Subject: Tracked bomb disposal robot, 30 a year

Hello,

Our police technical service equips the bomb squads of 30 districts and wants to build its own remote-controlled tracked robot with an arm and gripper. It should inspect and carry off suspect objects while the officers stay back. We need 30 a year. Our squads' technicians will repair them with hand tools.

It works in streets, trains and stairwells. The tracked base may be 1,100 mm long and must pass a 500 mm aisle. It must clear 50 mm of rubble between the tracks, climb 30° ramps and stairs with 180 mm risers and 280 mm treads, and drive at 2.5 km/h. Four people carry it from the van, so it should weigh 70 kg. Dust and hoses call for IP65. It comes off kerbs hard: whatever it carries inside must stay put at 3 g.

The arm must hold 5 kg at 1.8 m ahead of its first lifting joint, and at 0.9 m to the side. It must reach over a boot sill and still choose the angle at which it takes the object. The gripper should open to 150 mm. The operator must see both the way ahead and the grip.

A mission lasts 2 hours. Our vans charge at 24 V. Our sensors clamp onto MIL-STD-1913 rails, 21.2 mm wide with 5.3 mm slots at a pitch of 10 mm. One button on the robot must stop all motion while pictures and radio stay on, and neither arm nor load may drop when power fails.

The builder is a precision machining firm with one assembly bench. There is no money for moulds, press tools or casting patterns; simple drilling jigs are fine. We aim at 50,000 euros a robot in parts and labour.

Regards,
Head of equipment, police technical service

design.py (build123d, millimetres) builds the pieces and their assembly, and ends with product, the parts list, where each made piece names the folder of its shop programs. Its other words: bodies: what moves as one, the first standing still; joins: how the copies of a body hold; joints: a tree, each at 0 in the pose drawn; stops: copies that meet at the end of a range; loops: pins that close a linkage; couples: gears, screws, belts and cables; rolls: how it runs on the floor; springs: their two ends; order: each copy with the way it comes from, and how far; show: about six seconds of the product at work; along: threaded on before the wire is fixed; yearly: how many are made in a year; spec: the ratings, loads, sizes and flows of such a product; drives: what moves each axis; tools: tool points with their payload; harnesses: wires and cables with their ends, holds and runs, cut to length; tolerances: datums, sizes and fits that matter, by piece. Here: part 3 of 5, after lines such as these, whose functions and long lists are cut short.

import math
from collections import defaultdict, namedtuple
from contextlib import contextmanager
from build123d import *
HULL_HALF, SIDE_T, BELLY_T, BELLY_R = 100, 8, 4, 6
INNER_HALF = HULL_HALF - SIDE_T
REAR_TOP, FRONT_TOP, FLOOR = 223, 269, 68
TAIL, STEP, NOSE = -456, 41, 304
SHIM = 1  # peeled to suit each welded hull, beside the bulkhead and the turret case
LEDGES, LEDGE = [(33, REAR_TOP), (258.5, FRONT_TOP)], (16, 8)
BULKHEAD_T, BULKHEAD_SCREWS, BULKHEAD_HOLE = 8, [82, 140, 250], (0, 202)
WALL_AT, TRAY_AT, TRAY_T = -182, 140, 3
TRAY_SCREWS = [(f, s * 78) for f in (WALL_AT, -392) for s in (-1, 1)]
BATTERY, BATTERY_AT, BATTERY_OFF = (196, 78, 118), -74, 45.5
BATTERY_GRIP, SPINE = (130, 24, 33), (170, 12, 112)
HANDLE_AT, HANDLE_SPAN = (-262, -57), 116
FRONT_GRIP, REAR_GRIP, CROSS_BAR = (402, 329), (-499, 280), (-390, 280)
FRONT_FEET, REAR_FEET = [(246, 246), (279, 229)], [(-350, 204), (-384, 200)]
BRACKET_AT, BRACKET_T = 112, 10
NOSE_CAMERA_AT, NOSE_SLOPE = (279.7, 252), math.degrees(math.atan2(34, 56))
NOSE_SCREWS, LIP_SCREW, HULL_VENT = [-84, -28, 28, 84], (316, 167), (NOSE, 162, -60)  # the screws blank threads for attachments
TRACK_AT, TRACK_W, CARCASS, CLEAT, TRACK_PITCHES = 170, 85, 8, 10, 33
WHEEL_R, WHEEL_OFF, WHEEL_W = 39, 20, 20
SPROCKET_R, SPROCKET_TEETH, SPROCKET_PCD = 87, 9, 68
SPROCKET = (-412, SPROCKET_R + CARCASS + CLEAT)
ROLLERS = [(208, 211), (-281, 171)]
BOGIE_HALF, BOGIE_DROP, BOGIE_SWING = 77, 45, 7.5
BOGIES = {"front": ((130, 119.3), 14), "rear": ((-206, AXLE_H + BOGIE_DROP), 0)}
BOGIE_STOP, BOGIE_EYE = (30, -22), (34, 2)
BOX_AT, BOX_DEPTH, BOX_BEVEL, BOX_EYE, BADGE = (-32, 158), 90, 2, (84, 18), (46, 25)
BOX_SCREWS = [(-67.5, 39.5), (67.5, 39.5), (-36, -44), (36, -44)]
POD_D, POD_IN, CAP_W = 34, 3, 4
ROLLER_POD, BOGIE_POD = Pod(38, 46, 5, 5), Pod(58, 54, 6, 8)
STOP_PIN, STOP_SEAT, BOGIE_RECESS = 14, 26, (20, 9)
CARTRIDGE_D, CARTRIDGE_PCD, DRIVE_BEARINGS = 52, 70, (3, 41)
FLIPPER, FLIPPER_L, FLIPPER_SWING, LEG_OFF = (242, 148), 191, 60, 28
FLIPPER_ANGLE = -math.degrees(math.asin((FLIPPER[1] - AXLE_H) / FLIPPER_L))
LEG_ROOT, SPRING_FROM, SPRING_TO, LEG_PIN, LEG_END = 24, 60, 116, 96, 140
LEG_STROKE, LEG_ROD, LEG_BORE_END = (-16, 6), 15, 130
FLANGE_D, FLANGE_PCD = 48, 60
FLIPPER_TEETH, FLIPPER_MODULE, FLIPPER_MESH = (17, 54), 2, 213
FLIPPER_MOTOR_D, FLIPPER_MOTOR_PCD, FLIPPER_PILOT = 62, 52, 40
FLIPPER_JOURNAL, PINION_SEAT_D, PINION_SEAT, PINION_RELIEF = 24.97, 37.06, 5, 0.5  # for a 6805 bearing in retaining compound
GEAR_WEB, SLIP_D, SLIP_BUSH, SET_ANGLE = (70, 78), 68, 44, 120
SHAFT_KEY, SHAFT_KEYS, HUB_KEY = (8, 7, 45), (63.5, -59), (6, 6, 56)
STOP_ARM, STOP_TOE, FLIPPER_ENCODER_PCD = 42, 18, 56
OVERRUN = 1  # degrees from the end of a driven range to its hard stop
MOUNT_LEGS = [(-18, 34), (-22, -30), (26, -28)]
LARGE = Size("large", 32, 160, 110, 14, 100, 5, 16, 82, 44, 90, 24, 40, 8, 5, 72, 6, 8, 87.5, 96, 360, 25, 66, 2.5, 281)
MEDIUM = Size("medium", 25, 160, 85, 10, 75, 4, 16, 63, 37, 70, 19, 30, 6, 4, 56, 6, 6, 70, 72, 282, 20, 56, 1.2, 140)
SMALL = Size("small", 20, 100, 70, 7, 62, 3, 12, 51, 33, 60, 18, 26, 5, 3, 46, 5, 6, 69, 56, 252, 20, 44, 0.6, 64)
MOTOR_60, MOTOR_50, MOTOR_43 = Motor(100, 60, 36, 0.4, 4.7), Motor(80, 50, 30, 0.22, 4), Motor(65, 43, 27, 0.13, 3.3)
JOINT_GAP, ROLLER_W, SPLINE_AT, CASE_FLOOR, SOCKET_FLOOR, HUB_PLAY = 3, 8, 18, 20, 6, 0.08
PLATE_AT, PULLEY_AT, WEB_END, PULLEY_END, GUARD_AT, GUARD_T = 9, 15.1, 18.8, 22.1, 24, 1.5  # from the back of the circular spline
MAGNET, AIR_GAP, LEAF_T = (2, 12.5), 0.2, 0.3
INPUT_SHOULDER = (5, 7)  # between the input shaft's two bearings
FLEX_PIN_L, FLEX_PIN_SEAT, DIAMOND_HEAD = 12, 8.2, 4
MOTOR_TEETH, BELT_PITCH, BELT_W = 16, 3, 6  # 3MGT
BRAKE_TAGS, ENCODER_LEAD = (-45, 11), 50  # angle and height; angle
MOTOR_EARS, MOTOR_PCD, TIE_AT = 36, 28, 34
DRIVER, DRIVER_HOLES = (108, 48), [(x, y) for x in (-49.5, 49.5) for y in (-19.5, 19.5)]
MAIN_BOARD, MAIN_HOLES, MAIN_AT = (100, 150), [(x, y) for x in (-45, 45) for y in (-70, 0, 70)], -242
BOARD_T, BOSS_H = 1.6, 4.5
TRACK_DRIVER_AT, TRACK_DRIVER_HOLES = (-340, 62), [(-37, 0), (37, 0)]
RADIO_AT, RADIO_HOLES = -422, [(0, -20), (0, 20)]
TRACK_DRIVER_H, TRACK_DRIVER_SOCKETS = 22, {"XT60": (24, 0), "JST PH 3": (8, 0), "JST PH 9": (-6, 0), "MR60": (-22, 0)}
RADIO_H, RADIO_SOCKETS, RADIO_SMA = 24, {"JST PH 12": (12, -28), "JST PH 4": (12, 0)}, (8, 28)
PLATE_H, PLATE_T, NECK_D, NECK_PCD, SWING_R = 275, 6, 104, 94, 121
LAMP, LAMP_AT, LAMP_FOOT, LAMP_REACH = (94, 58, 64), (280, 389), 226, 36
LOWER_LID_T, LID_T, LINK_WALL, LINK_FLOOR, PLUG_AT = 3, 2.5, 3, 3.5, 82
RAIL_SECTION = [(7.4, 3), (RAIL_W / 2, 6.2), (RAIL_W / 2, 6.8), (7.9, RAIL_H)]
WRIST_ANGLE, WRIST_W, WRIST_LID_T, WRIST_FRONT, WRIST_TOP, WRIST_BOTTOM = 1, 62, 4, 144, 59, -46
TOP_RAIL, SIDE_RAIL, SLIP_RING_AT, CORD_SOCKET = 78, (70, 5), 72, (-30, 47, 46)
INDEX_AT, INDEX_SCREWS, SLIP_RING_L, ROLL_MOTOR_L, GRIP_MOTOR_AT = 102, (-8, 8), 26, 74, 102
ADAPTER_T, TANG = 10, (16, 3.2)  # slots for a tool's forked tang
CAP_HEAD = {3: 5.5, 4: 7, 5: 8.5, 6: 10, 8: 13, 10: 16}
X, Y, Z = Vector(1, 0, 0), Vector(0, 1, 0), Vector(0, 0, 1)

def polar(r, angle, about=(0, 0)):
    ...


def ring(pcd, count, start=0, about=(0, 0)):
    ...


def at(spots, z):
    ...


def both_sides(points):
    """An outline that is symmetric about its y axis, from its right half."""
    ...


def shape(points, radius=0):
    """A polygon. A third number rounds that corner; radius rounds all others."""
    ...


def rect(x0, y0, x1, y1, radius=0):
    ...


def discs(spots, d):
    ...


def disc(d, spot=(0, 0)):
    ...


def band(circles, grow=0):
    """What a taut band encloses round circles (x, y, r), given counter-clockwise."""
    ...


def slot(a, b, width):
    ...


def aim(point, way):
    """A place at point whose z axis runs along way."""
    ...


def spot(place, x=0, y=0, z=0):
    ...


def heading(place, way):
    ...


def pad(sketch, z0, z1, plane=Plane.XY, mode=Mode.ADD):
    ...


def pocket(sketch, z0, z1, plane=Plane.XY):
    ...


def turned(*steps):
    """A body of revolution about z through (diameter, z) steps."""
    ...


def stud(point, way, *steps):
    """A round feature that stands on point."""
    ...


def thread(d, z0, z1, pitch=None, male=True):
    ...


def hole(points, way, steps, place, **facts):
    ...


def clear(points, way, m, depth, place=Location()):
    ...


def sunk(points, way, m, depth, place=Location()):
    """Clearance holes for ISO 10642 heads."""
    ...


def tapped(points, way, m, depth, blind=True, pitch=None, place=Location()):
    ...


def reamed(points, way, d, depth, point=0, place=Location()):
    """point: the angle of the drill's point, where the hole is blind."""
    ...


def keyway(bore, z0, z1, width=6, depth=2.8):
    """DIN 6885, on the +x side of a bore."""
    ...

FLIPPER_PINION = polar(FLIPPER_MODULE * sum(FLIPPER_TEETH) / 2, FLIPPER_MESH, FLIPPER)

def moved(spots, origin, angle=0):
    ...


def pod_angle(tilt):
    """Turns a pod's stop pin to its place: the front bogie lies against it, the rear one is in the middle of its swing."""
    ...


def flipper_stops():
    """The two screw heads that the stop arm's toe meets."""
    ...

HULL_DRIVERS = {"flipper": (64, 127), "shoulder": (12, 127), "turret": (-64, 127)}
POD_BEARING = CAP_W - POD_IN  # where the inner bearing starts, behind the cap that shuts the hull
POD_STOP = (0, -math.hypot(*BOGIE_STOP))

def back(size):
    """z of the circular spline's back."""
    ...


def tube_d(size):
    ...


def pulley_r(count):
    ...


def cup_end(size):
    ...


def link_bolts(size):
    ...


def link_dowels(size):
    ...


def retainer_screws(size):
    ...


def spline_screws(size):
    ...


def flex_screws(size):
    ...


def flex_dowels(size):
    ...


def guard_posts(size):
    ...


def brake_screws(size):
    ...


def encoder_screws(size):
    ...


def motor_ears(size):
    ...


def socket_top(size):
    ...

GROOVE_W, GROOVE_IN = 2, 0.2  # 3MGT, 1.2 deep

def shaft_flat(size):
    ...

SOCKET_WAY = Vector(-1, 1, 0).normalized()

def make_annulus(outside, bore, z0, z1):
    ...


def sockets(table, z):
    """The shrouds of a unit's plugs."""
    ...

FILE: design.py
def make_track_gearmotor(out):
    with BuildPart() as part:
        pad(rect(-35, -34, 35, TRAY_AT - SPROCKET[1], 5), 0, -62 * out)
        stud((35, 0, -34 * out), X, (56, 0), (56, 52), (58, 52), (58, 146), (54, 146), (54, 180, 2))
        pocket(disc(32.4), 0, -50 * out)
        tapped(at(ring(CARTRIDGE_PCD, 4, 45), 0), Z * -out, 6, 12)
        tapped([(TRAY_SCREWS[3][0] - SPROCKET[0], TRAY_AT - SPROCKET[1], out * (TRAY_SCREWS[3][1] - INNER_HALF))], -Y, 4, 9)
    return part.part


def make_track_gearmotor_output():
    with BuildPart() as part:
        turned((20, -49), (32, -49), (32, -1.5), (20, -1.5))
        keyway(20, -49, -1.5)
    return part.part


def make_flipper_gearmotor():
    with BuildPart() as part:
        turned((0, -84), (60, -84, 2), (60, -34), (FLIPPER_MOTOR_D, -34), (FLIPPER_MOTOR_D, 56), (FLIPPER_PILOT, 56), (FLIPPER_PILOT, 61), (14.4, 61), (14.4, 48), (0, 48))
        tapped(at(ring(FLIPPER_MOTOR_PCD, 4), 56), -Z, 5, 10)
    return part.part


def make_flipper_gearmotor_shaft():  # with its key 5 x 5 x 25
    with BuildPart() as part:
        turned((0, 49), (14, 49), (14, 89, 0.5), (0, 89))
        pad(slot((0, 65), (0, 85), 5), 4, 9, Plane.YZ)
    return part.part


def make_slip_hub():  # with its flange and one lining
    with BuildPart() as part:
        turned((24.02, 38, 0.5), (40, 38, 0.5), (40, 47), (SLIP_BUSH, 47, 0.8), (SLIP_BUSH, GEAR_WEB[1]), (SLIP_D, GEAR_WEB[1]), (SLIP_D, 88, 1), (24.02, 88, 0.5))
        keyway(24, 38, 88, SHAFT_KEY[0], 3.3)
        tapped([(*polar(20, SET_ANGLE), 42.5)], Vector(polar(-1, SET_ANGLE)), 5, 9, blind=False)
        thread(SLIP_BUSH, 47, 60, 1.5)
    return part.part


def make_slip_hub_nut():  # with its disc springs, pressure plate and the other lining
    with BuildPart() as part:
        turned((SLIP_BUSH, 48), (62, 48, 1), (62, 58), (SLIP_D, 58, 1), (SLIP_D, GEAR_WEB[0]), (SLIP_BUSH + 0.2, GEAR_WEB[0]), (SLIP_BUSH + 0.2, 58), (SLIP_BUSH, 58))
        pocket(discs(ring(62, 4), 7), 48, 57)
        thread(SLIP_BUSH, 58, 48, 1.5, male=False)
    return part.part


def make_flipper_encoder_head():
    with BuildPart() as part:
        turned((35, 0), (64, 0), (64, 5), (35, 5))
        sunk(at(ring(FLIPPER_ENCODER_PCD, 3, 30), 5), -Z, 3, 5)
    return part.part


def make_strut_cylinder():
    with BuildPart() as part:
        pad(disc(11) - disc(6.1), -2.5, 2.5)
        stud((0, 0, 0), X, (4, 4), (4, 7), (9, 7, 1), (9, 44, 1))
        hole([(0, 0, 0)], X, [(7, 9), (7, 41), (4.1, 41), (4.1, 44)], Location())
    return part.part


def make_strut_rod():
    with BuildPart() as part:
        pad(disc(11) - disc(6.1), -2.5, 2.5)
        stud((0, 0, 0), -X, (4, 4), (4, 55), (6.9, 55), (6.9, 60))
    return part.part


def make_circular_spline(size):
    with BuildPart() as part:
        turned((size.cup + 0.4, SPLINE_AT), (size.spline, SPLINE_AT, 0.4), (size.spline, back(size)), (size.cup + 2, back(size)),
               (size.cup + 2, back(size) - 1.2), (size.cup + 0.4, back(size) - 1.2))
        clear(at(spline_screws(size), SPLINE_AT), Z, size.m, size.width)
    return part.part


def make_flexspline(size):
    end, rim, boss = cup_end(size), back(size) - 1.5, size.flex_pcd + CAP_HEAD[size.flex_m] + 2
    with BuildPart() as part:
        turned((tube_d(size) + 2, end), (boss, end), (boss, end + 3), (size.cup, end + 3), (size.cup, rim), (size.cup - 1.6, rim), (size.cup - 1.6, end + 4),
               (tube_d(size) + 2, end + 4))
        clear(at(flex_screws(size), end), Z, size.flex_m, 4)
        reamed(at(flex_dowels(size), end), Z, size.pin + 0.01, 4)
    return part.part


def make_wave_generator(size):
    d = size.shaft
    with BuildPart() as part:
        turned((0, -14), (d + 6, -14), (d + 6, -size.width - 0.5), (size.cup - 1.8, -size.width - 0.5), (size.cup - 1.8, -1.5), (d + 2, -1.5), (d + 2, 1), (0, 1))
        pocket(disc(d) - shaft_flat(size), -15, 0)
        pocket(disc(d), 0, 1)
    return part.part


def make_brake_armature(size):
    """Three rivets hang the plate on its leaf spring. The screws pass through the plate and hold only the spring, so the plate can cross the air gap."""
    bore, leaf = size.shaft + 6, PULLEY_AT - LEAF_T
    with BuildPart() as part:
        pad(disc(size.brake) - disc(bore) - discs(brake_screws(size), 6.2), MAGNET[1] + AIR_GAP, leaf - 0.1)
        pad(discs(moved(brake_screws(size), (0, 0), 60), 4), leaf - 0.1, leaf)
        pad(disc(size.brake - 1) - disc(bore + 1), leaf, PULLEY_AT)
        clear(at(brake_screws(size), leaf), Z, 3, LEAF_T)
    return part.part


def make_brake_magnet(size):
    angle, z = BRAKE_TAGS
    with BuildPart() as part:
        pad(disc(size.brake) - disc(size.shaft + 11.1), *MAGNET)
        pad(Rot(0, 0, angle) * rect(size.brake / 2 - 1, -4, size.brake / 2 + 3, 4), z - 3, z + 1.2)
        tapped(at(brake_screws(size), MAGNET[0]), Z, 3, 6.5)
    return part.part


def make_encoder_head(size):
    with BuildPart() as part:
        pad(disc(tube_d(size) + 28) - disc(tube_d(size) + 11), GUARD_AT - 4.5, GUARD_AT)
        tapped(at(encoder_screws(size), GUARD_AT), -Z, 3, 4.5, blind=False)
    return part.part


def make_encoder_ring(size):
    return make_annulus(tube_d(size) + 10, tube_d(size) + 0.06, GUARD_AT - 4.5, GUARD_AT - 1)


def make_motor(motor):
    with BuildPart() as part:
        turned((0, -motor.length), (motor.d, -motor.length, 1), (motor.d, 0, 1), (14, 0), (14, 2), (6.4, 2), (6.4, -10), (0, -10))
        tapped(at(ring(MOTOR_PCD, 3, 90), 0), -Z, 3, 6)
    return part.part


def make_flat_shaft(z0, flat, z1):
    with BuildPart() as part:
        turned((0, z0), (6, z0), (6, z1, 0.3), (0, z1))
        pocket(rect(2.5, -3, 4, 3), flat, z1)
    return part.part


def make_motor_pulley():
    tip = pulley_r(MOTOR_TEETH)
    with BuildPart() as part:
        pad(disc(2 * tip) - discs(ring(2 * (tip - GROOVE_IN), MOTOR_TEETH), GROOVE_W), PULLEY_AT, PULLEY_END)
        pad(disc(18), PULLEY_AT - 2.5, PULLEY_AT)
        pad(disc(18), PULLEY_END, PULLEY_END + 0.8)
        pocket(disc(6.03) - rect(2.52, -3, 4, 3), PULLEY_AT - 3, PULLEY_END + 1)
    return part.part


def make_belt(size):  # its back only; the teeth lie in the pulleys' grooves
    wheels = [(0, 0, pulley_r(size.teeth)), (size.reach, 0, pulley_r(MOTOR_TEETH))]
    with BuildPart() as part:
        pad(band(wheels, 1.2) - band(wheels), PULLEY_AT + 0.5, PULLEY_AT + 0.5 + BELT_W)
    return part.part


def make_roll_gearmotor():
    face = WRIST_FRONT - 9
    with BuildPart() as part:
        turned((0, face - ROLL_MOTOR_L), (22, face - ROLL_MOTOR_L, 1), (22, face), (8.9, face), (8.9, face + 2), (6.4, face + 2), (6.4, face - 8), (0, face - 8))
        tapped(at(ring(17, 2), face), -Z, 3, 8)
    return part.part


def make_grip_gearmotor():
    with BuildPart() as part:
        turned((0, GRIP_MOTOR_AT), (28, GRIP_MOTOR_AT, 1), (28, 171), (11.9, 171), (11.9, 175), (8.4, 175), (8.4, 160), (0, 160))
        tapped(at(ring(21, 4, 45), 171), -Z, 3, 6)
    return part.part


def make_grip_spindle():
    with BuildPart() as part:
        turned((0, 161), (8, 161), (8, 243, 0.8), (5.95, 243), (5.95, 250, 0.5), (0, 250))
        thread(8, 190, 243)
    return part.part


def make_slip_ring():
    with BuildPart() as part:
        turned((0, -SLIP_RING_L), (22, -SLIP_RING_L), (22, 0), (38, 0), (38, 2.5), (8.4, 2.5), (8.4, -8), (0, -8))
        clear(at(ring(31, 2), 0), Z, 3, 2.5)
    return part.part


def make_index_switch():
    with BuildPart() as part:
        pad(rect(-12, -5, 12, 5, 1), 0, 4.5)
        tapped([(x, 0, 0) for x in INDEX_SCREWS], Z, 3, 4.5, blind=False)
    return part.part


def make_battery():
    (long, wide, high), (span, grip, rise) = BATTERY, BATTERY_GRIP
    with BuildPart() as part:
        pad(rect(-long / 2, -wide / 2, long / 2, wide / 2), 0, high)
        chamfer(part.edges(), 4)
        pad(shape(both_sides([(span / 2 - 10, high + rise - 8, 6), (span / 2 - 10, high), (span / 2, high), (span / 2, high + rise, 10)])), -grip / 2, grip / 2, Plane.XZ)
    return part.part


def make_track_driver():
    with BuildPart() as part:
        pad(rect(-41, -24, 41, 24, 2), 0, 3)
        pad(rect(-32, -24, 32, 24), 3, TRACK_DRIVER_H)
        sockets(TRACK_DRIVER_SOCKETS, TRACK_DRIVER_H)
        clear(at(TRACK_DRIVER_HOLES, 3), -Z, 3, 3)
    return part.part


def make_radio():
    with BuildPart() as part:
        pad(rect(-24, -60, 24, 60, 3), 0, RADIO_H)
        sockets(RADIO_SOCKETS, RADIO_H)
        stud((*RADIO_SMA, RADIO_H), Z, (6.3, 0), (6.3, 6))
        tapped(at(RADIO_HOLES, 0), Z, 4, 8)
    return part.part


def panel_part(m, behind, *head):
    """A part that goes through the console's panel, with a fine thread."""
    with BuildPart() as part:
        turned((0, -behind), (m - 3, -behind), (m - 3, -10), (m, -10), (m, 0), *head, (0, head[-1][1]))
        thread(m, 0, -10, 1)
    return part.part


def make_stop_button():
    return panel_part(16, 18, (20, 0), (20, 3), (12, 3), (12, 7), (27, 7), (27, 15, 3))


def make_start_button():
    return panel_part(16, 18, (22, 0), (22, 8, 1), (14, 8), (14, 11, 1))


def make_aerial_socket():
    return panel_part(12, 14, (19, 0), (19, 4), (16, 4), (16, 18, 1))


def make_tether_socket():
    return panel_part(12, 14, (17, 0), (17, 4), (14, 4), (14, 14, 1))


def make_deck_handle():
    half = HANDLE_SPAN / 2
    with BuildPart() as part:
        pad(shape(both_sides([(half - 8, 31, 10), (half - 8, 0), (half + 8, 0), (half + 8, 43, 16)])), -14, 14, Plane.XZ)
        tapped(at(ring(HANDLE_SPAN, 2), 0), Z, 6, 12)
    return part.part


def make_lamp():
    w, h, d = (size / 2 for size in LAMP)
    with BuildPart() as part:
        pad(rect(-w, 3 - h, w, h - 3, 8), -d, d - 10)
        pad(rect(-w, -h, w, h, 6), d - 10, d)
        for x in range(-36, 37, 12):
            pocket(rect(x - 3, -h, x + 3, h), -d, 12 - d)
        pocket(rect(8 - w, 8 - h, w - 8, h - 8, 6), d - 6, d)
        for x in (5 - w, 0, w - 5):
            for y in (4.5 - h, h - 4.5):
                stud((x, y, d), Z, (5, 0), (5, 1.5, 0.5))
        for s in (-1, 1):
            tapped([(s * w, 0, 0)], X * -s, 6, 11)
    return part.part


def make_lamp_lens():
    w, h, d = (size / 2 for size in LAMP)
    with BuildPart() as part:
        pad(rect(8 - w, 8 - h, w - 8, h - 8, 6), d - 6, d - 4)
        for s in (-1, 1):
            stud((s * 19, 0, d - 4), Z, (36, 0), (32, 2.5), (22, 4.5), (10, 5.5))
    return part.part


def lens(d, z):
    """The steps of a lens hood that ends at z."""
    return (d, z, 1), (d - 6, z), (d - 10, z - 4), (d / 3, z - 4), (d / 5, z - 3)


def make_nose_camera():
    with BuildPart() as part:
        turned((0, -14), (8, -14), (8, 0), (15, 0), (15, 4), (11, 4), (11, 20), (0, 20))
        level = Rot(0, NOSE_SLOPE, 0)
        stud((0, 0, 15), heading(level, -X), (11, -4), (11, 24))
        stud(spot(Pos(0, 0, 15) * level, -31), heading(level, Z), (22, -4, 2), (22, 6), (27, 6), *lens(27, 22))
        thread(8, 0, -14)
    return part.part


def make_shoulder_camera():
    with BuildPart() as part:
        turned((0, -9), (30, -9), (30, 0), (46, 0), (46, 4, 1), (31, 4), (26, -1), (12, -1), (8, 0.5), (0, 0.5))
        sunk(at(ring(38, 2), 4), -Z, 3, 4)
    return part.part


def make_grip_camera():
    with BuildPart() as part:
        turned((0, -4.5), (10, -4.5), (10, 0), (22, 0), (22, 8), (27, 8), *lens(27, 24), (0, 21))
        thread(10, 0, -4.5, 1)
    return part.part


def make_wrist_camera():
    """On the rail's origin: x forward, z up."""
    with BuildPart() as part:
        pad(rect(-40, -16, 36, 16, 2), 4.8, 15)
        pad(rect(-32, -14, 26, 14, 2), 15, 29)
        pocket(shape(both_sides(RAIL_SECTION)), -50, 50, Plane.YZ)
        pad(rect(-40, -22, 16, 52, 4), 26, 31)
        pad(rect(-27, 29, 27, 79, 3), -88, -8, Plane.YZ)
        stud((-8, 0, 59), X, (50, 0), (50, 20, 3), (38, 20), (38, 28), (42, 28), *lens(42, 42))
        pad(rect(30, 31, 60, 69, 5), -22, 16, Plane.YZ)
        stud((16, 45, 54), X, (33, 0), *lens(33, 18))
        stud((0, 0, 80), Z, (12, 0), (12, 7, 1))
        for x in (-26, 22):
            stud((x, -16, 10), -Y, (9, 0), (9, 7, 1))
    return part.part


def make_cord_socket():
    with BuildPart() as part:
        turned((0, -7), (12, -7), (12, 0), (18, 0), (18, 3), (12, 3), (12, 11), (0, 11))
        thread(12, 0, -7, 1)
        thread(12, 3, 11, 1)
    return part.part


def make_coiled_cord():
    """In the wrist housing's coordinates."""
    root, radius, pitch, turns = Vector(CORD_SOCKET), 10.5, 5.5, 9
    coil = Plane(origin=(-126, 80, 46), x_dir=(0.45, -0.9, 0), z_dir=(0.9, 0.45, 0)).location
    ends = [spot(coil, radius), spot(coil, radius, 0, pitch * turns)]
    camera = Vector(TOP_RAIL - 88, WRIST_TOP + 58, CORD_SOCKET[2])
    with BuildPart() as part:
        helix = Edge.make_helix(pitch, pitch * turns, radius)
        add(coil * Solid.sweep((aim(helix @ 0, helix % 0) * disc(4.6)).face(), helix, is_frenet=True))
        for end, goal in zip(ends, (root + SOCKET_WAY * 47, camera - X * 6)):
            stud(end, goal - end, (6.4, -3, 1), (6.4, 3), (4.6, 5), (4.6, (goal - end).length))
        stud(camera, -X, (10, 0), (8, 10))
        stud(root, SOCKET_WAY, (20, 3), (20, 18), (17, 18), (17, 36), (9, 52))
        tapped([tuple(root + SOCKET_WAY * 3)], SOCKET_WAY, 12, 8.5, blind=False, pitch=1)
    return part.part


def make_breather():
    with BuildPart() as part:
        turned((0, -5), (10, -5), (10, 0), (17, 0), (17, 4), (14, 4), (14, 6), (21, 6), (21, 14, 2), (0, 14))
        thread(10, 0, -5, 1)
    return part.part


def make_blanking_plug():
    with BuildPart() as part:
        turned((0, -LINK_WALL - 2.5), (19.5, -LINK_WALL - 2.5), (21, -LINK_WALL - 0.2), (20, -LINK_WALL - 0.2), (20, 0), (36, 0), (34, 1.2), (0, 1.2))
    return part.part


def make_star_knob():
    with BuildPart() as part:
        turned((0, 0), (6, 0, 0.5), (6, 12), (16, 12), (16, 27, 1), (0, 27))
        pad(disc(38) - discs(ring(42, 7), 10), 15, 25)
        thread(6, 12, 0)
    return part.part


def make_index_plunger():
    with BuildPart() as part:
        turned((0, -ADAPTER_T), (3, -ADAPTER_T, 0.5), (3, -6.5), (6, -6.5), (6, 0), (12, 0), (12, 8), (20, 10), (22, 16), (20, 22), (12, 26), (0, 26))
        thread(6, 0, -6.5)
    return part.part


# ======================================================================== Bill of materials

OLIVE, LIGHT, BLACK = "#8b8b72 paint", "#b9bba8 paint", "#1d1e21 anodised aluminium"
AL, AL_HARD, AL_SHEET, STAINLESS, ALLOY = "aluminium 6061-T6", "aluminium 7075-T6", "aluminium 5052-H32", "stainless steel 303", "alloy steel 42CrMo4"
SIZES = (LARGE, MEDIUM, SMALL)
BEARINGS = {"6001": (12, 28, 8), "6004": (20, 42, 12), "6005": (25, 47, 12), "6704": (20, 27, 4), "6705": (25, 32, 4), "6805": (25, 37, 7), "6808": (40, 52, 7)}
PIECES = {}


def made(material, finish, *names):
    for name in names:
        PIECES[name] = {"folder": name.lower().replace(" ", "_"), "material": material, "finish": finish}


def bought(what, finish, material, grams):
    """grams: each part of the unit, by its name."""
    for name, mass in grams.items():
        PIECES[name] = {"bought": what, "finish": finish, "material": material, "grams": mass}


def sized(*names):
    return [f"{name} {size.name}" for name in names for size in SIZES]


made(AL, OLIVE, "Hull side right", "Hull side left", "Ledge", "Battery wall", "Battery spine", "Battery cradle", "Side box", "Bogie", "Shoulder foot", "Shoulder housing", "Shoulder lid",
     "Shoulder cheek", "Lower link", "Head cap", "Middle link", "Upper link", "Wrist housing", "Wrist lid", "Roll collar")
made(AL_SHEET, OLIVE, "Belly", "Belly hatch", "Tail deck", "Front deck", "Lower lid", "Middle lid", "Upper lid")
made(AL_SHEET, LIGHT, "Rear deck")
made(AL_SHEET, "#3a2220 paint", "Badge")
made(AL_HARD, OLIVE, "Flipper hub")
made(AL, BLACK, "Deck clamp", "Front bracket", "Rear bracket", "Bracket spacer", "Carry grip", "Cross bar", "Road wheel", "Bearing pod", "Bogie pod", "Drive cartridge",
     "Flipper flange", "Turret neck", "Elbow cover", "Head cover", "Accessory rail", "Tool adapter", "Roller spacer", "Hub washer")
made(AL_HARD, BLACK, "Nose yoke", "Gripper body", "Finger", "Roll shaft", *sized("Bearing retainer", "Seal ring"))
made(AL, "aluminium", "Bulkhead", "Bearing spacer", "Flipper mount", "Turret case", "Slip ring holder", "Sprocket hub", "Preload nut", *sized("Input carrier"),
     "Deck bridge", "Neck seal holder", "Slip ring driver", "Bogie spacer", "Drive spacer", "Input spacer 25", "Input spacer 20")
made(AL_HARD, "aluminium", "Stop arm", *sized("Output hub", "Input pulley"))
made(AL_SHEET, "aluminium", "Tray", "Motor plate", "Bulkhead shim", "Case shim", *sized("Belt guard"))
made(STAINLESS, "stainless steel", "Wheel axle", "Strut bush", "Drive shaft", "Seal sleeve", "Flipper washer", "Finger pin", "Guard post")
made("stainless steel 304", "stainless steel", "Finger lever", "Toggle link")
made(ALLOY, "zinc steel", "Flipper shaft", "Roller axle", "Bogie pin", "Stop pin", *sized("Cable tube"))  # from bar that comes hardened and tempered, 750 MPa yield
made(ALLOY, "chrome", "Spring leg", "Toggle pin")
made(ALLOY, "blackened steel", "Flipper gear", "Flipper pinion", "Roll gear", "Roll pinion")
made("structural steel S355", "black paint", "Turret plate", "Lamp bracket", "Battery strap")
made("phosphor bronze", "bronze", "Spring sleeve", "Crosshead")
made("acetal (POM)", "black plastic", "Bumper", "Sprocket ring", "Sprocket drum", "Loom bush 19", "Loom bush 14")
made("PA12", "#2a2b2f plastic", "Console")
made("rubber EPDM", "black rubber", "Elbow gasket", "Head gasket", "Finger pad")
made("foam", "black rubber", *[f"{name} gasket" for name in ("Rear", "Front", "Hatch", "Console", "Shoulder", "Middle", "Upper", "Wrist")])  # EPDM
made("FR4", "green plastic", "Driver board", "Main board", "Wrist board")

bought("corded rubber track 85 wide, 33 pitches, 2126 long at the cord", "#2b2b2d rubber", "rubber NR", {"Track": 2600})
for hand in ("right", "left"):
    bought(f"right-angle brushless gear motor 24 V 400 W 40:1 with brake and encoder, hollow shaft 20, {hand} hand", "dark grey paint", "steel",
           {f"Track gearmotor {hand}": 2350, f"Track gearmotor output {hand}": 180})
bought("planetary brushless gear motor 62 mm 24 V 100 W 181:1, 50 N m, with brake and Hall sensors", "dark grey paint", "steel", {"Flipper gearmotor": 2000, "Flipper gearmotor shaft": 50})
bought("friction torque limiter 68 mm, bore 24, set to slip at 200 N m", "blackened steel", "steel", {"Slip hub": 450, "Slip hub nut": 250})
bought("absolute ring encoder 17 bit SSI, bore 24", "black plastic", "PBT-GF30", {"Flipper encoder head": 18, "Flipper encoder ring": 10})
bought("damped gas spring 4/9, stroke 27, 100 N", "stainless steel", "stainless steel 304", {"Strut cylinder": 14, "Strut rod": 8})
bought("compression spring 29 x 21, wire 4, 6 working coils, ground, free length 72, 28 N/mm, chrome-silicon", "#1f4e9c paint", "spring steel", {"Track spring": 50})
for size, masses, roller in zip(SIZES, ((430, 130, 330), (190, 70, 160), (110, 50, 120)), (135, 115, 94)):
    bought(f"high-torque strain wave gear set size {size.gear}, {size.ratio}:1", "steel", "steel",
           {f"{part} {size.name}": mass for part, mass in zip(("Circular spline", "Flexspline", "Wave generator"), masses)})
    bought(f"full-complement crossed roller bearing {size.bore} x {size.bore + 16} x {ROLLER_W}, sealed", "steel", "steel",
           {f"Roller bearing {size.name} {part}": round(roller * share) for part, share in (("inner", 0.3), ("outer", 0.7))})
    PIECES[f"O ring {size.name}"] = {"bought": f"ORING {size.bore + 5}x1.5", "material": "rubber NBR"}
    bought(f"timing belt {size.belt}-3MGT-{BELT_W}", "black rubber", "rubber CR", {f"Belt {size.name}": 5})
    bought(f"diamond locating pin {size.pin} x {FLEX_PIN_L}, hardened and ground, shank +0.012/+0.020, head -0.020/-0.028", "steel", "steel",
           {f"Diamond pin {size.pin}": round(0.065 * size.pin ** 2, 1)})
for size, masses in zip(SIZES, ((160, 45), (120, 32), (55, 16))):
    bought(f"flat permanent-magnet holding brake {size.brake} mm 24 V 6 W {size.hold} N m, armature on a leaf spring", "steel", "steel",
           {f"Brake {part} {size.brake}": mass for part, mass in zip(("magnet", "armature"), masses)})
for d, masses in ((tube_d(LARGE), (11, 8)), (tube_d(MEDIUM), (9, 6))):
    bought(f"absolute ring encoder 19 bit SSI, bore {d}", "black plastic", "PBT-GF30", {f"Encoder {part} {d}": mass for part, mass in zip(("head", "ring"), masses)})
for motor, mass in ((MOTOR_60, 415), (MOTOR_50, 260), (MOTOR_43, 145)):
    bought(f"flat brushless motor {motor.d} mm 24 V {motor.watts} W, {motor.torque} N m at {motor.amps} A, with Hall sensors", "blackened steel", "steel",
           {f"Motor {motor.watts} W": mass, f"Motor shaft {motor.watts} W": 5})
bought(f"timing pulley 3MGT, {MOTOR_TEETH} teeth, flanged, D bore 6", "steel", "steel", {"Motor pulley": 12})
bought("planetary gear motor 22 mm 24 V 30 W 150:1 with encoder and holding brake", "steel", "steel", {"Roll gearmotor": 155, "Roll gearmotor shaft": 7})
bought("lead screw gear motor 28 mm 24 V 30 W 50:1 with encoder and thrust bearings, spindle M8", "steel", "steel", {"Grip gearmotor": 225, "Grip spindle": 34})
bought("capsule slip ring 22 mm, 12 ways of 2 A", "black plastic", "ABS", {"Slip ring": 22, "Slip ring rotor": 3})
bought("flange-mount Hall switch 3.3 V with leads", "black plastic", "PBT-GF30", {"Index switch": 2})
bought("neodymium magnet 4 x 2", "steel", "steel", {"Index magnet": 0.2})
bought("lithium-ion battery pack 25.2 V 20 Ah 500 Wh with handle, thermistor and a protection board that limits the current between parallel packs", "#30343c plastic", "ABS", {"Battery": 2900})
bought("brushless servo drive 24 V 20 A, 40 A peak, CAN, with brake output", "dark grey paint", "aluminium", {"Track driver": 140})
bought("radio and tether modem with four-channel video encoder 12 V 8 W", "dark grey paint", "aluminium", {"Radio": 220})
bought("latching emergency stop switch 16 mm, 24 V 3 A, IP65", "#c0281e plastic", "PA6", {"Stop button": 18})
bought("latching power switch 16 mm, 24 V 3 A, IP65", "stainless steel", "stainless steel 304", {"Start button": 20})
bought("TNC bulkhead socket with cap", "brass", "brass", {"Aerial socket": 28})
bought("M12 panel socket, 4 pins, with cap", "steel", "brass", {"Tether socket": 18})
bought("M12 power panel socket, T-coded, 12 A, with cap", "steel", "brass", {"Charge socket": 20})
bought("M12 panel socket, 8 pins", "steel", "brass", {"Cord socket": 12})
bought("coiled camera cord with M12 plug", "black plastic", "PVC", {"Coiled cord": 45})
bought("bridge handle 116, M6", "black plastic", "PA6-GF30", {"Deck handle": 80})
bought("twin LED work lamp 12 V 6 W IP67", "black paint", "aluminium", {"Lamp": 290})
bought("twin LED work lamp 12 V 6 W IP67", "#e8eaf2 plastic", "PC", {"Lamp lens": 15})
bought("bullet camera 12 V 1 W IP67 on M8 stem", "black paint", "aluminium", {"Nose camera": 45})
bought("flush wide-angle camera 12 V 1 W IP67", "#3a3a34 paint", "aluminium", {"Shoulder camera": 25})
bought("bullet camera 12 V 1 W IP67, M10x1", "black paint", "aluminium", {"Grip camera": 22})
bought("zoom camera with infrared lamp 12 V 4 W IP67, RS-485 control and rail clamp", "#2a2c31 paint", "aluminium", {"Wrist camera": 420})
bought("breather vent M10x1 IP67", "#3a3d44 plastic", "PA6", {"Breather": 5})
bought("stainless breather vent M10x1 IP67", "chrome", "stainless steel 304", {"Steel breather": 22})
bought("breather vent M10x1 IP67, olive", "#8b8b72 plastic", "PA6", {"Hull vent": 5})
bought("flush push-in plug for a 20 hole", "#8b8b72 plastic", "LDPE", {"Bogie plug": 0.6})
bought("sealing end cap 28x4 NBR", "black rubber", "rubber NBR", {"Pod cap": 4})
bought("blanking plug for a 20 hole", "#9aa0a0 plastic", "LDPE", {"Blanking plug": 2})
bought("star knob 38, M6x8", "black plastic", "PA6", {"Star knob": 16})
bought("index plunger M6 with ball knob", "chrome", "stainless steel 304", {"Index plunger": 30})
bought("adhesive cable tie mount 12 x 12", "black plastic", "PA6", {"Tie mount": 0.3})
bought("cable gland M8 IP68", "black plastic", "PA6", {"Gland": 1.5})
bought("snap-in grommet for a 22 hole in a 3 wall", "black plastic", "LDPE", {"Grommet": 2})
bought("plastic plain bearing 8 x 10 x 4, 35 MPa", "#d9c96a plastic", "acetal (POM)", {"Roll bush": 0.2})
bought("round spacer 6 x 4.2 x 2", "stainless steel", "stainless steel 304", {"Gasket limiter": 0.2})
for name, what, mass in (("Key", "6x6x32", 9), ("Hub key", "6x6x56", 15), ("Shaft key", "8x7x45", 19)):
    bought(f"parallel key DIN 6885 A {what}", "steel", "steel", {name: mass})
bought("circlip DIN 471 20x1.2", "blackened steel", "spring steel", {"Circlip 20": 1.3})
bought("circlip DIN 471 25x1.2", "blackened steel", "spring steel", {"Circlip 25": 1.9})
PIECES["Neck O ring"] = {"bought": f"ORING {NECK_D}x3", "material": "rubber NBR"}
for name, what, mass in (("Drive seal", "32x47x7", 11), ("Flipper seal", "20x32x5", 5), ("Roll seal", "48x54x4", 3), ("Spindle seal", "8x12x3", 0.4)):
    bought(f"radial shaft seal {what} NBR", "black rubber", "rubber NBR", {name: mass})
for number in BEARINGS:
    for part in ("inner", "outer"):
        PIECES[f"Bearing {number} {part}"] = {"bought": f"BEARING {number}"}
bought("sealed ball bearing 6001-2RS, 12 x 28 x 8", "steel", "steel", {"Bearing 6001 inner": 7, "Bearing 6001 outer": 15})
bought("sealed thin ball bearing 6704-2RS, 20 x 27 x 4", "steel", "steel", {"Bearing 6704 inner": 2, "Bearing 6704 outer": 4})
bought("sealed thin ball bearing 6705-2RS, 25 x 32 x 4", "steel", "steel", {"Bearing 6705 inner": 2.5, "Bearing 6705 outer": 4.5})
bought("thin ball bearing 6808, 40 x 52 x 7", "steel", "steel", {"Bearing 6808 inner": 13, "Bearing 6808 outer": 20})
for name, what in {**{f"Dowel {size}": f"ISO2338 {size}" for size in ("3x5", "3x12", "4x12", "4x18", "5x12", "6x20")}, "Standoff": "STANDOFF M3x10", "Nut M8": "ISO4032 M8",
                   "Panel nut M16": "ISO4035 M16x1", "Panel nut M12": "ISO4035 M12x1", "E clip 6": "DIN6799 6", "E clip 4": "DIN6799 4"}.items():
    PIECES[name] = {"bought": what}


# ======================================================================== Assembly, in its order

PLACES, BODIES, STEPS = defaultdict(list), defaultdict(list, hull=[]), [[]]
JOINS, JOINTS, COUPLES, DRIVES, LOOPS, STOPS, SPRINGS, WHEELS = ([] for _ in range(8))
UNITS = {}  # copies that later steps and the wiring go to


def side(f=0, h=0, x=0, angle=0):
    """A place in the side view: x forward and raised by angle, y up, z to the robot's right."""
    return Plane(origin=(x, -f, h), x_dir=-Y, z_dir=-X).location * Rot(0, 0, angle)


def outward(s, centre, distance, angle=0):
    """The same with z outward, on the right (s = 1) or the left."""
    return side(*centre, -s * distance, angle) * Rot(0, 90 - 90 * s, 0)


def across(f):
    return Plane(origin=(0, -f, 0), x_dir=X, z_dir=-Y).location


def lift(z):
    return Pos(0, 0, z)


PLAN, FLIP, HANDS = Rot(0, 0, -90), Rot(180, 0, 0), {"right": 1, "left": -1}


def xyz(v):
    return [round(c, 4) for c in v]


def copy(piece, place, body):
    PLACES[piece].append(place)
    BODIES[body].append(f"{piece}-{len(PLACES[piece])}")
    return BODIES[body][-1]


def place_of(name):
    piece, _, number = name.rpartition("-")
    return PLACES[piece][int(number) - 1]


def step(names, way, travel=120):
    """way: where it comes from, several moves outward, or how it is formed in place."""
    how = {"in_place": way} if isinstance(way, str) else {"path": [xyz(move) for move in way]} if isinstance(way, list) else {"from": xyz(way), "travel": travel}
    STEPS[-1].append({"put": list(names), **(how if STEPS[-1] else {})})


def put(piece, place, body, way=Z, travel=120):
    """One copy, from a way in its own coordinates."""
    name = copy(piece, place, body)
    step([name], [heading(place, move) for move in way] if isinstance(way, list) else heading(place, way), travel)
    return name


@contextmanager
def group(name, way, travel=150):
    STEPS.append([])
    yield
    steps = STEPS.pop()
    STEPS[-1].append({"group": name, "steps": steps})
    step(["@" + name], way, travel)


# Cap screws are of class 12.9, button and countersunk ones of 10.9, all in zinc flake: the joints' flanges carry their torque by friction.
# Every thread in metal gets medium threadlocker; heads and fittings over holes that lead inside are bedded in sealant.
def screws(style, m, length, place, points, out, body, then=()):
    """then: the further moves that lead out of a closed room."""
    piece = f"{style} screw M{m}x{length}"
    standard = {"Cap": "ISO4762", "Button": "ISO7380", "Sunk": "ISO10642", "Set": "ISO4026"}[style]
    PIECES[piece] = {"bought": f"{standard} M{m}x{length}", "finish": "zinc steel"}
    way, travel = heading(place, out), length + 10
    names = [copy(piece, place * aim(p, out), body) for p in points]
    step(names, [way * travel, *then] if then else way, travel)
    return names


def flange_screws(m, length, place, points, out, body):
    piece = f"Flange screw M{m}x{length}"
    bought(f"flanged button screw ISO 7380-2 M{m}x{length} 10.9 with locking patch", "zinc steel", "steel", {piece: round(0.005 * m * m * (length + 2 * m), 1)})
    step([copy(piece, place * aim(p, out), body) for p in points], heading(place, out), length + 4)


def join(a, b, how):
    JOINS.append([a, b, how])


def seal(a, b):
    join(a, b, "glue")  # liquid gasket between faces that screws hold: it carries nothing and parts when they are undone


def gasket(piece, place, on, body, stops=(), way=Z):
    """A self-adhesive gasket, with a limiter bonded in each of its screw holes."""
    sheet = put(piece, place, body, way, 10)
    join(sheet, on, "glue")
    if stops:
        limiters = [copy("Gasket limiter", place * Pos(*p), body) for p in stops]
        step(limiters, heading(place, Z), 10)
        for name in limiters:
            join(name, sheet, "glue")


def hinge(name, on, moves, place, span=None, **more):
    JOINTS.append({"name": name, "type": "hinge", "on": on, "moves": moves, "at": xyz(place.position), "axis": xyz(heading(place, Z)),
                   **({"range": list(span)} if span else {}), **more})


def slide(name, on, moves, place, span):
    JOINTS.append({"name": name, "type": "slide", "on": on, "moves": moves, "at": xyz(place.position), "axis": xyz(heading(place, X)), "range": list(span)})


def loop(a, b, place):
    LOOPS.append({"between": [a, b], "at": xyz(place.position), "axis": xyz(heading(place, Z))})


def drive(joint, by, rated, peak, speed, brake=True):
    DRIVES.append({"joint": joint, "by": list(by), "rated": rated, "peak": peak, "speed": speed, "brake": brake})


def bearing(kind, place, fixed, turning, way, housing=None):
    """Both rings of a bearing; gives the inner one."""
    outer, inner = copy(f"{kind} outer", place, fixed), copy(f"{kind} inner", place, turning)
    step([outer, inner], heading(place, way))
    if housing:
        join(outer, housing, "press")
    return inner


def tie_mount(key, place, on, body, way=Z):
    UNITS[key] = put("Tie mount", place, body, way, 60)
    join(UNITS[key], on, "glue")


def dowels(size, place, points, way, into, body):
    """Pins that start at points, run along way and are pressed in from there."""
    pins = [copy(f"Dowel {size}", place * aim(p, way), body) for p in points]
    step(pins, heading(place, way), 25)
    for pin in pins:
        join(pin, into, "press")


def hull_side_at(place):
    return "Hull side left-1" if place.position.X > 0 else "Hull side right-1"

def weld_hull():
    belly = put("Belly", side(), "hull")
    inside = [put("Battery wall", across(WALL_AT - BULKHEAD_T / 2), "hull", Y, 220),
              put("Battery spine", side(BATTERY_AT, FLOOR), "hull", Y, 220),
              put("Battery cradle", PLAN * Pos(BATTERY_AT, 0, FLOOR), "hull", Z, 220)]
    sides = [put(f"Hull side {hand}", side(x=-s * INNER_HALF), "hull", Z * s) for hand, s in HANDS.items()]
    ledges = [put("Ledge", PLAN * Pos(f, 0, h - LEDGE[1] / 2), "hull") for f, h in LEDGES]
    for name in inside + sides:  # TIG fillet welds
        join(name, belly, "weld")
    for name in ledges:
        for plate in sides:
            join(name, plate, "weld")
    join(ledges[1], belly, "weld")


def fit_flipper_drive():
    axis, motor, wall = side(*FLIPPER, 0, FLIPPER_ANGLE), side(*FLIPPER_PINION), side(*FLIPPER, INNER_HALF)
    small, large = FLIPPER_TEETH
    rotor = motor * Rot(0, 0, FLIPPER_MESH + 180 + 180 / small + (FLIPPER_MESH - FLIPPER_ANGLE) * large / small)
    inner, flanges, from_above = [], [], [Y * 60 + Z * 10, Z * 200]
    outboard = bearing("Bearing 6805", motor * lift(INNER_HALF + PINION_SEAT - BEARINGS["6805"][2]), "hull", "flipper pinion", -Z)
    join("Bearing 6805 outer-1", "Hull side right-1", "glue")  # retaining compound
    put("Flipper encoder head", wall, "hull", [Z * 40, X * -40, Y * 200])
    screws("Sunk", 3, 12, wall, at(ring(FLIPPER_ENCODER_PCD, 3, 30), 5), Z, "hull", from_above)
    posts = screws("Cap", 10, 10, side(x=INNER_HALF), at(flipper_stops(), 0), Z, "hull", from_above)
    for hand, s in reversed(HANDS.items()):
        place = outward(s, FLIPPER, INNER_HALF)
        if s > 0:
            scale = put("Flipper encoder ring", wall, "flipper", [Z * 40, X * -40, Y * 200])
            arm = copy("Stop arm", axis, "flipper")
            step([arm], [X * -20, *from_above])
            with group("slip hub", from_above):
                put("Slip hub", axis, "flipper")
                put("Flipper gear", axis, "flipper", -Z)
                put("Slip hub nut", axis, "flipper", -Z)
            with group("flipper shaft", -X, 450):
                shaft = put("Flipper shaft", axis, "flipper")
                for z in SHAFT_KEYS:
                    join(put("Shaft key", axis * Pos(8, 0, z), "flipper", X), shaft, "press")
            screws("Set", 5, 8, axis * Rot(0, 0, SET_ANGLE), [(20, 0, z) for z in (42.5, SHAFT_KEYS[1])], X, "flipper", [Z * 200])
        with group(f"{hand} flipper flange", X * -s):
            flange = put("Flipper flange", place, "hull")
            inner.append(bearing("Bearing 6004", place * lift(16), "hull", "flipper", -Z, flange))
        flanges.append(flange)
        seal(flange, hull_side_at(place))
        screws("Cap", 5, 12, place, at(ring(FLANGE_PCD, 3, 90), SIDE_T + 5), Z, "hull")
    for name in inner:  # a tube through the flange's empty seal seat backs each inner ring
        join(name, shaft, "press")
    for flange in flanges:  # a fitting sleeve takes the lip over the shaft's step
        join(put("Flipper seal", place_of(flange) * lift(31), "hull"), flange, "press")
    join(scale, shaft, "glue")
    with group("flipper drive", [X * 7, heading(motor, polar(5, FLIPPER_MESH)), Y * 45 + Z * 7, Z * 220]):
        put("Flipper mount", motor, "hull")
        unit = copy("Flipper gearmotor", motor, "hull"), copy("Flipper gearmotor shaft", rotor, "flipper pinion")
        step(unit, X)
        screws("Sunk", 5, 16, motor, at(ring(FLIPPER_MOTOR_PCD, 4), 64), Z, "hull")
        join(put("Flipper pinion", rotor, "flipper pinion"), unit[1], "glue")  # it slides on with retaining compound; the key carries the torque
    screws("Sunk", 6, 20, motor, at(MOUNT_LEGS, HULL_HALF), Z, "hull")
    join(outboard, "Flipper pinion-1", "glue")  # retaining compound of a grade that can be parted
    hinge("flipper", "hull", "flipper", axis, (0, FLIPPER_SWING))
    STOPS.extend({"joint": "flipper", "at": angle, "between": [arm, post]} for angle, post in zip((-OVERRUN, FLIPPER_SWING + OVERRUN), posts))
    hinge("flipper pinion", "hull", "flipper pinion", motor)
    COUPLES.append({"follows": "flipper pinion", "drive": "flipper", "ratio": -large / small, "between": ["Flipper pinion-1", "Flipper gear-1"]})
    drive("flipper", unit, 154, 190, 20)  # the stretched arm puts up to 128 N m on it; kerb blows slip the hub


def fit_track_drive(hand, s):
    place, body = outward(s, SPROCKET, INNER_HALF), f"{hand} sprocket"
    near, far = (place * lift(z) for z in DRIVE_BEARINGS)
    unit = copy(f"Track gearmotor {hand}", side(*SPROCKET, -s * INNER_HALF), "hull"), copy(f"Track gearmotor output {hand}", place, body)
    step(unit, Z, 220)
    with group(f"{hand} cartridge", X * -s):
        cartridge = put("Drive cartridge", place, "hull")
        inner = [bearing("Bearing 6005", near, "hull", body, -Z, cartridge)]
        put("Drive spacer", near * lift(12), body)
        inner.append(bearing("Bearing 6005", far, "hull", body, Z, cartridge))
        shaft = put("Drive shaft", place, body, -Z, 180)
        join(put("Drive seal", far * lift(12), "hull"), cartridge, "press")
        seal(put("Seal sleeve", far * lift(12), body), shaft)
        for name in inner + [put("Key", place * Pos(x, 0, z), body, X, 50) for x, z in ((6.5, -23), (7.5, 90))]:
            join(name, shaft, "press")
    seal(cartridge, hull_side_at(place))
    screws("Cap", 6, 25, place, at(ring(CARTRIDGE_PCD, 4, 45), 16), Z, "hull")
    centre = outward(s, SPROCKET, TRACK_AT)
    with group(body, X * -s):
        put("Sprocket hub", centre, body)
        put("Sprocket drum", centre, body, -Z)
        sprocket = put("Sprocket ring", centre, body, -Z)
        put("Sprocket drum", centre * FLIP, body)
        flange_screws(6, 40, centre, at(ring(SPROCKET_PCD, 6), -14), -Z, body)
    put("Hub washer", centre * lift(39), body)
    screws("Button", 8, 20, centre, [(0, 0, 43)], Z, body)
    hinge(f"{hand} track", "hull", body, side(*SPROCKET, -s * TRACK_AT))
    drive(f"{hand} track", unit, 36, 70, 540)
    return sprocket


def road_wheel(place, body, screwed=True):
    wheel = put("Road wheel", place * lift(WHEEL_OFF), body, Z if screwed else -Z, 30 if screwed else 120)
    if screwed:
        flange_screws(8, 12, place, [(0, 0, WHEEL_OFF + WHEEL_W)], Z, body)
    return wheel


def twin_wheels(name, place, carrier, on):
    """A live axle in two bearings, with a wheel at each end."""
    inner = [bearing("Bearing 6001", place * lift(-WHEEL_OFF), on, name, -Z, carrier)]
    axle = put("Wheel axle", place, name)
    inner.append(bearing("Bearing 6001", place * lift(WHEEL_OFF - 8), on, name, Z, carrier))
    for ring_name in inner:
        join(ring_name, axle, "press")
    hinge(name, on, name, aim(place.position, -X))
    return name, [road_wheel(place, name), road_wheel(place * FLIP, name)]


def bearing_pod(name, place, size, housing, spacer, pin):
    with group(f"{name} pod", heading(place, Z)):
        pod = put(housing, place, "hull")
        inner = [bearing("Bearing 6001", place * lift(POD_BEARING), "hull", name, -Z, pod)]
        put(spacer, place * lift(POD_BEARING + 8), name)
        inner.append(bearing("Bearing 6001", place * lift(size.length - 8), "hull", name, Z, pod))
        axle = put(pin, place, name, -Z, 130)
        join(put("Pod cap", place * lift(-POD_IN), "hull", -Z), pod, "press")
    for ring_name in inner:
        join(ring_name, axle, "press")
    seal(pod, hull_side_at(place))
    screws("Cap", size.m, {5: 12, 6: 16}[size.m], place, at(ring(size.pcd, 3, 90), SIDE_T + size.flange), Z, "hull")
    return pod


def fit_bogie(hand, s, end):
    (pivot, tilt), name, inward = BOGIES[end], f"{hand} {end} bogie", -1 if end == "front" else 1
    place = outward(s, pivot, TRACK_AT, tilt)
    foot = outward(s, pivot, INNER_HALF, pod_angle(tilt))
    pod = bearing_pod(name, foot, BOGIE_POD, "Bogie pod", "Bogie spacer", "Bogie pin")
    pin = put("Stop pin", foot * Pos(*POD_STOP, BOGIE_POD.length), "hull")
    join(pin, pod, "press")
    with group(name, X * -s):
        bogie = put("Bogie", place, name)
        wheels = [twin_wheels(f"{hand} {end} wheel {k + 1}", place * Pos(s * x, y), bogie, name) for k, (x, y) in enumerate(both_sides([(BOGIE_HALF, -BOGIE_DROP)]))]
    flange_screws(8, 12, place, [(0, 0, WHEEL_OFF - BOGIE_RECESS[1])], Z, name)
    join(put("Bogie plug", place * lift(WHEEL_OFF) * FLIP, name, -Z), bogie, "press")
    span = (-2 * BOGIE_SWING, 0) if tilt else (-BOGIE_SWING, BOGIE_SWING)
    hinge(name, "hull", name, side(*pivot, -s * TRACK_AT), span, holds_by="load")
    STOPS.extend({"joint": name, "at": angle, "between": [bogie, pin]} for angle in span)

    top, foot = moved([(-inward * BOX_EYE[0], BOX_EYE[1])], BOX_AT)[0], moved([(inward * BOGIE_EYE[0], BOGIE_EYE[1])], pivot, tilt)[0]
    slope, length, face = math.degrees(math.atan2(foot[1] - top[1], foot[0] - top[0])), math.dist(top, foot), TRACK_AT + WHEEL_OFF
    eyes = [side(*eye, -s * (face + 5.1), slope) for eye in (top, foot)]
    for eye, body in ((top, "hull"), (foot, name)):
        put("Strut bush", outward(s, eye, face), body)
    step([copy("Strut cylinder", eyes[0], f"{name} strut"), copy("Strut rod", eyes[1], f"{name} rod")], X * -s)
    for eye, body in ((top, "hull"), (foot, name)):
        screws("Button", 4, 16, outward(s, eye, face), [(0, 0, 7.7)], Z, body)
    hinge(f"{name} strut", "hull", f"{name} strut", eyes[0])
    slide(f"{name} rod", f"{name} strut", f"{name} rod", eyes[0], (round(69 - length, 1), round(96 - length, 1)))
    loop(f"{name} rod", name, eyes[1])
    return wheels


def fit_roller(name, s, centre):
    place = outward(s, centre, TRACK_AT)
    bearing_pod(name, outward(s, centre, INNER_HALF), ROLLER_POD, "Bearing pod", "Bearing spacer", "Roller axle")
    inner = road_wheel(place * FLIP, name, screwed=False)
    put("Roller spacer", place * lift(-WHEEL_OFF), name)
    hinge(name, "hull", name, side(*centre, -s * TRACK_AT))
    return name, [road_wheel(place, name), inner]


def fit_flipper(hand, s):
    place, body = side(*FLIPPER, -s * TRACK_AT, FLIPPER_ANGLE), f"{hand} tensioner"
    legs = [place * Plane(origin=(0, 0, z), x_dir=Z * z, z_dir=X).location for z in (-LEG_OFF, LEG_OFF)]
    join(put("Hub key", place * Pos(5.5, 0, 0), "flipper", X, 20), "Flipper shaft-1", "press")
    with group(f"{hand} flipper", X * -s):
        put("Flipper hub", place, "flipper")
        for leg in legs:
            rod = put("Spring leg", leg, "flipper")
            spring = put("Track spring", leg * lift(SPRING_FROM), "flipper")
            with group(f"sleeve of {rod}", heading(leg, Z)):
                tube = put("Spring sleeve", leg, body)
                put("Preload nut", leg * lift(SPRING_TO), body, -Z)
            pin = put("Dowel 4x18", leg * aim((-9, 0, LEG_PIN), X), body, Z, 30)
            join(pin, tube, "press")
            SPRINGS.append({"copy": spring, "from": ["flipper", xyz(spot(leg, z=SPRING_FROM))], "to": [body, xyz(spot(leg, z=SPRING_TO))]})
        nose = place * Pos(FLIPPER_L, 0)
        yoke = put("Nose yoke", nose, body, X)
        screws("Sunk", 6, 20, place, [(LEG_END + 10, 0, z) for z in (-LEG_OFF, LEG_OFF)], X, body)
        wheel = twin_wheels(f"{hand} nose wheel", nose, yoke, body)
    end = outward(s, FLIPPER, TRACK_AT + 40)
    put("Flipper washer", end, "flipper")
    flange_screws(6, 12, end, [(0, 0, 2)], Z, "flipper")
    JOINTS.insert(-1, {"name": body, "type": "slide", "on": "flipper", "moves": body, "at": xyz(place.position), "axis": xyz(heading(place, X)), "range": list(LEG_STROKE)})
    STOPS.extend({"joint": body, "at": travel, "between": [part, rod]} for travel, part in zip(LEG_STROKE, (tube, pin)))
    return wheel


def fit_running_gear(hand, s):
    box = outward(s, BOX_AT, HULL_HALF)
    case = put("Side box", box, "hull")
    seal(case, hull_side_at(box))
    join(case, put("Badge", box * lift(BOX_DEPTH - 1), "hull"), "glue")
    screws("Button", 5, 16, box, at(BOX_SCREWS, -SIDE_T), -Z, "hull", [Y * 30, Z * 160])
    sprocket = fit_track_drive(hand, s)
    wheels = [wheel for end in BOGIES for wheel in fit_bogie(hand, s, end)]
    wheels += [fit_roller(f"{hand} {end} roller", s, centre) for end, centre in zip(BOGIES, ROLLERS)] + [fit_flipper(hand, s)]
    track = copy("Track", side(x=-s * TRACK_AT), "hull")  # it runs round its wheels and rises with the flipper
    step([track], "wound")  # it is endless, and is laid on with the nose wheel pressed back
    for name, pair in wheels:
        if name != f"{hand} front wheel 1":
            COUPLES.append({"follows": name, "drive": f"{hand} track", "between": [pair[0], sprocket], "belt": track})
    WHEELS.append([f"{hand} track", sprocket])  # the sprocket rolls on the track, and that on the floor


def fit_handles():
    for hand, s in HANDS.items():
        for end, feet, grip in (("Front", FRONT_FEET, FRONT_GRIP), ("Rear", REAR_FEET, REAR_GRIP)):
            step([copy("Bracket spacer", outward(s, foot, HULL_HALF), "hull") for foot in feet], X * -s)
            put(f"{end} bracket", side(x=-s * (BRACKET_AT + BRACKET_T / 2)) * lift(-BRACKET_T / 2), "hull", Z * s)
            flange_screws(8, 30, side(), at(feet, s * (BRACKET_AT + BRACKET_T)), Z * s, "hull")
            put("Carry grip", outward(s, grip, BRACKET_AT + BRACKET_T), "hull")
            screws("Button", 8, 25, side(), at([grip], s * BRACKET_AT), Z * -s, "hull")


def fit_board(key, piece, holes, place, body):
    UNITS[key] = put(piece, place, body)
    screws("Cap", 3, 6, place, at(holes, BOARD_T), Z, body)


def fit_shims(piece):
    return [put(piece, side(x=-s * (INNER_HALF - SHIM / 2)) * lift(-SHIM / 2), "hull", Y, 230) for s in HANDS.values()]


def fit_electronics():
    tie_mount("nose", side(176, 190, INNER_HALF), "Hull side left-1", "hull", [Z * 10, Y * 100])
    tie_mount("wall", side(140, 154, INNER_HALF), "Hull side left-1", "hull", [Z * 10, Y * 130])
    for key, f in (("bay rear", -70), ("bay front", 70)):
        tie_mount(key, PLAN * Pos(BATTERY_AT + f, 0, FLOOR + SPINE[2]), "Battery spine-1", "hull")
    facet = side(*NOSE_CAMERA_AT, 0, NOSE_SLOPE) * Plane(origin=(0, 0, 0), x_dir=-Y, z_dir=X).location
    seal(put("Nose camera", facet, "hull"), "Belly-1")
    put("Nut M8", facet * lift(-BELLY_T - 6.8), "hull", -Z, 14)
    screws("Button", 4, 6, facet, [(0, x, 0) for x in NOSE_SCREWS], Z, "hull")
    put("Hull vent", across(NOSE) * Pos(HULL_VENT[2], HULL_VENT[1]), "hull")
    with group("bulkhead", Z, 230):
        bulkhead = put("Bulkhead", across(STEP), "hull")
        for key, centre in HULL_DRIVERS.items():
            fit_board(f"{key} driver", "Driver board", DRIVER_HOLES, across(STEP) * Pos(*centre, 12) * Rot(0, 0, 90), "hull")
    seal(bulkhead, "Ledge-1")
    for (hand, s), shim in zip(HANDS.items(), fit_shims("Bulkhead shim")):
        seal(shim, bulkhead)
        seal(shim, f"Hull side {hand}-1")
        screws("Sunk", 4, 16, side(), [(STEP + BULKHEAD_T / 2, h, s * HULL_HALF) for h in BULKHEAD_SCREWS], Z * s, "hull")
        screws("Button", 5, 8, side(), at([LIP_SCREW], s * INNER_HALF), Z * -s, "hull", [Y * -60])


def fit_tray():
    join(put("Grommet", across(STEP) * Pos(*BULKHEAD_HOLE, 3) * FLIP, "hull", [Z * 40, Y * -100]), "Bulkhead-1", "snap")
    tray = PLAN * lift(TRAY_AT)
    with group("tray", Z):
        sheet = put("Tray", tray, "hull")
        posts = [copy("Standoff", tray * Pos(*p), "hull") for p in moved(MAIN_HOLES, (MAIN_AT, 0))]
        step(posts, -Z, 20)
        for post in posts:
            join(post, sheet, "press")  # self-clinching: the sheet flows into the post's undercut
        fit_board("main", "Main board", MAIN_HOLES, tray * Pos(MAIN_AT, 0, 10), "hull")
        for hand, s in HANDS.items():
            place = tray * Pos(TRACK_DRIVER_AT[0], -s * TRACK_DRIVER_AT[1], TRAY_T)
            UNITS[f"{hand} driver"] = put("Track driver", place, "hull")
            screws("Cap", 3, 6, place, at(TRACK_DRIVER_HOLES, 3), Z, "hull")
        put("Radio", tray * Pos(RADIO_AT, 0, TRAY_T), "hull")
        screws("Button", 4, 8, tray * Pos(RADIO_AT, 0), at(RADIO_HOLES, 0), -Z, "hull")
    screws("Button", 4, 10, tray, at(TRAY_SCREWS, TRAY_T), Z, "hull")


def build_joint(name, size, motor, housing, case, link, fixed, moving, span, speed):
    """case: the housing's face at the axis, x toward the motor. link: the next link's face at the axis."""
    out, rear, up = link * lift(-JOINT_GAP) * FLIP, case * lift(back(size)), heading(case, Z)
    fast, rotor, d = f"{name} input", f"{name} rotor", tube_d(size)
    with group(f"{name} hub", -up):
        hub = put(f"Output hub {size.name}", out, moving)
        join(bearing(f"Roller bearing {size.name}", case, fixed, moving, -Z, housing), hub, "press")
        dowels("5x12", out, at(link_dowels(size), 6 - size.end), -Z, hub, moving)
        round_at, diamond_at = at(flex_dowels(size), cup_end(size) - FLEX_PIN_SEAT)
        dowels(f"{size.pin}x{FLEX_PIN_L}", out, [round_at], Z, hub, moving)
        join(put(f"Diamond pin {size.pin}", out * Pos(*diamond_at), moving, Z, 25), hub, "press")  # its lands stand square to the line between the two pins
        UNITS[f"{name} seal ring"] = put(f"Seal ring {size.name}", out * lift(-JOINT_GAP), moving, -Z)
    put(f"O ring {size.name}", case * lift(-0.9), fixed, -Z)
    seal(put(f"Bearing retainer {size.name}", case, fixed, -Z), housing)
    screws("Sunk", 3, 8, case, at(retainer_screws(size), -2.5), -Z, fixed)
    put(f"Circular spline {size.name}", case, fixed)
    cup = put(f"Flexspline {size.name}", out, moving)
    tube = put(f"Cable tube {size.name}", out, moving)
    screws("Cap", size.flex_m, 16, out, at(flex_screws(size), cup_end(size) + 7), Z, moving)

    with group(f"{name} input", up):
        carrier = put(f"Input carrier {size.name}", rear, fixed)
        number = "6705" if size is LARGE else "6704"
        inner = [bearing(f"Bearing {number}", rear * lift(INPUT_SHOULDER[0] - BEARINGS[number][2]), fixed, fast, -Z, carrier)]
        put(f"Input spacer {size.shaft}", rear, fast)
        inner.append(bearing(f"Bearing {number}", rear * lift(INPUT_SHOULDER[1]), fixed, fast, Z, carrier))
        UNITS[f"{name} brake"] = put(f"Brake magnet {size.brake}", rear, fixed)
        screws("Sunk", 3, 8, rear, at(brake_screws(size), -0.8), -Z, fixed)
        with group(f"{name} pulley", up):
            pulley = put(f"Input pulley {size.name}", rear, fast)
            put(f"Brake armature {size.brake}", rear, fast, -Z)
            screws("Button", 3, 4, rear, at(brake_screws(size), PULLEY_AT - LEAF_T), -Z, fast)
        generator = put(f"Wave generator {size.name}", rear, fast, -Z)
        join(put(f"Circlip {size.shaft}", rear * lift(-15.2), fast, -Z), pulley, "snap")
        posts = [copy("Guard post", rear * Pos(*p), fixed) for p in guard_posts(size)]
        step(posts, up, 30)
    screws("Cap", size.m, {3: 16, 4: 20, 5: 25}[size.m], rear, at(spline_screws(size), 4), Z, fixed)

    face = rear * Pos(size.reach, 0, PLATE_AT)
    with group(f"{name} motor", up):
        put("Motor plate", face, fixed)
        unit = copy(f"Motor {motor.watts} W", face, fixed), copy(f"Motor shaft {motor.watts} W", face, rotor)
        step(unit, -up)
        screws("Sunk", 3, 8, face, at(ring(MOTOR_PCD, 3, 90), 3), Z, fixed)
        pinion = put("Motor pulley", rear * Pos(size.reach, 0), rotor)
    belt = copy(f"Belt {size.name}", rear, fixed)
    step([belt], "wound")  # it is endless, and is slipped on with the motor slid inward
    screws("Button", 4, 10, face, [(0, y, 3) for _, y in motor_ears(size)], Z, fixed)
    join(put(f"Encoder ring {d}", rear, moving), tube, "glue")
    with group(f"{name} guard", up):
        UNITS[f"{name} guard"] = put(f"Belt guard {size.name}", rear * lift(GUARD_AT), fixed)
        put(f"Loom bush {d}", rear, fixed)
        UNITS[f"{name} encoder"] = put(f"Encoder head {d}", rear, fixed, -Z)
        screws("Button", 3, 6, rear, at(encoder_screws(size), GUARD_AT + GUARD_T + 1), Z, fixed)
    screws("Button", 3, 6, rear, at(guard_posts(size), GUARD_AT + GUARD_T), Z, fixed)

    join(pinion, unit[1], "glue")  # retaining compound; the flat carries the torque
    for pair in [(post, carrier) for post in posts] + [(race_name, pulley) for race_name in inner]:
        join(*pair, "press")
    UNITS[f"{name} motor"] = unit[0]
    hinge(name, *sorted((fixed, moving), key=CHAIN.index), aim(case.position, Z if name == "turret" else -X), span)
    hinge(fast, fixed, fast, aim(rear.position, Z if name == "turret" else -X))
    hinge(rotor, fixed, rotor, aim(face.position, Z if name == "turret" else -X))
    sense = -1 if CHAIN.index(fixed) < CHAIN.index(moving) else 1
    COUPLES.append({"follows": fast, "drive": name, "ratio": sense * size.ratio, "between": [generator, cup], "unit": True})
    COUPLES.append({"follows": rotor, "drive": fast, "between": [pinion, pulley], "belt": belt})
    rated = min(size.limit, round(motor.torque * size.ratio * size.teeth / MOTOR_TEETH * EFFICIENCY))
    drive(name, unit, rated, round(1.6 * rated), speed)


def bolt_link(joint, piece, size, link, body):
    seal(UNITS[f"{joint} seal ring"], f"{piece}-1")
    screws("Cap", size.link_m, 16, link, at(link_bolts(size), socket_top(size)), Z, body)
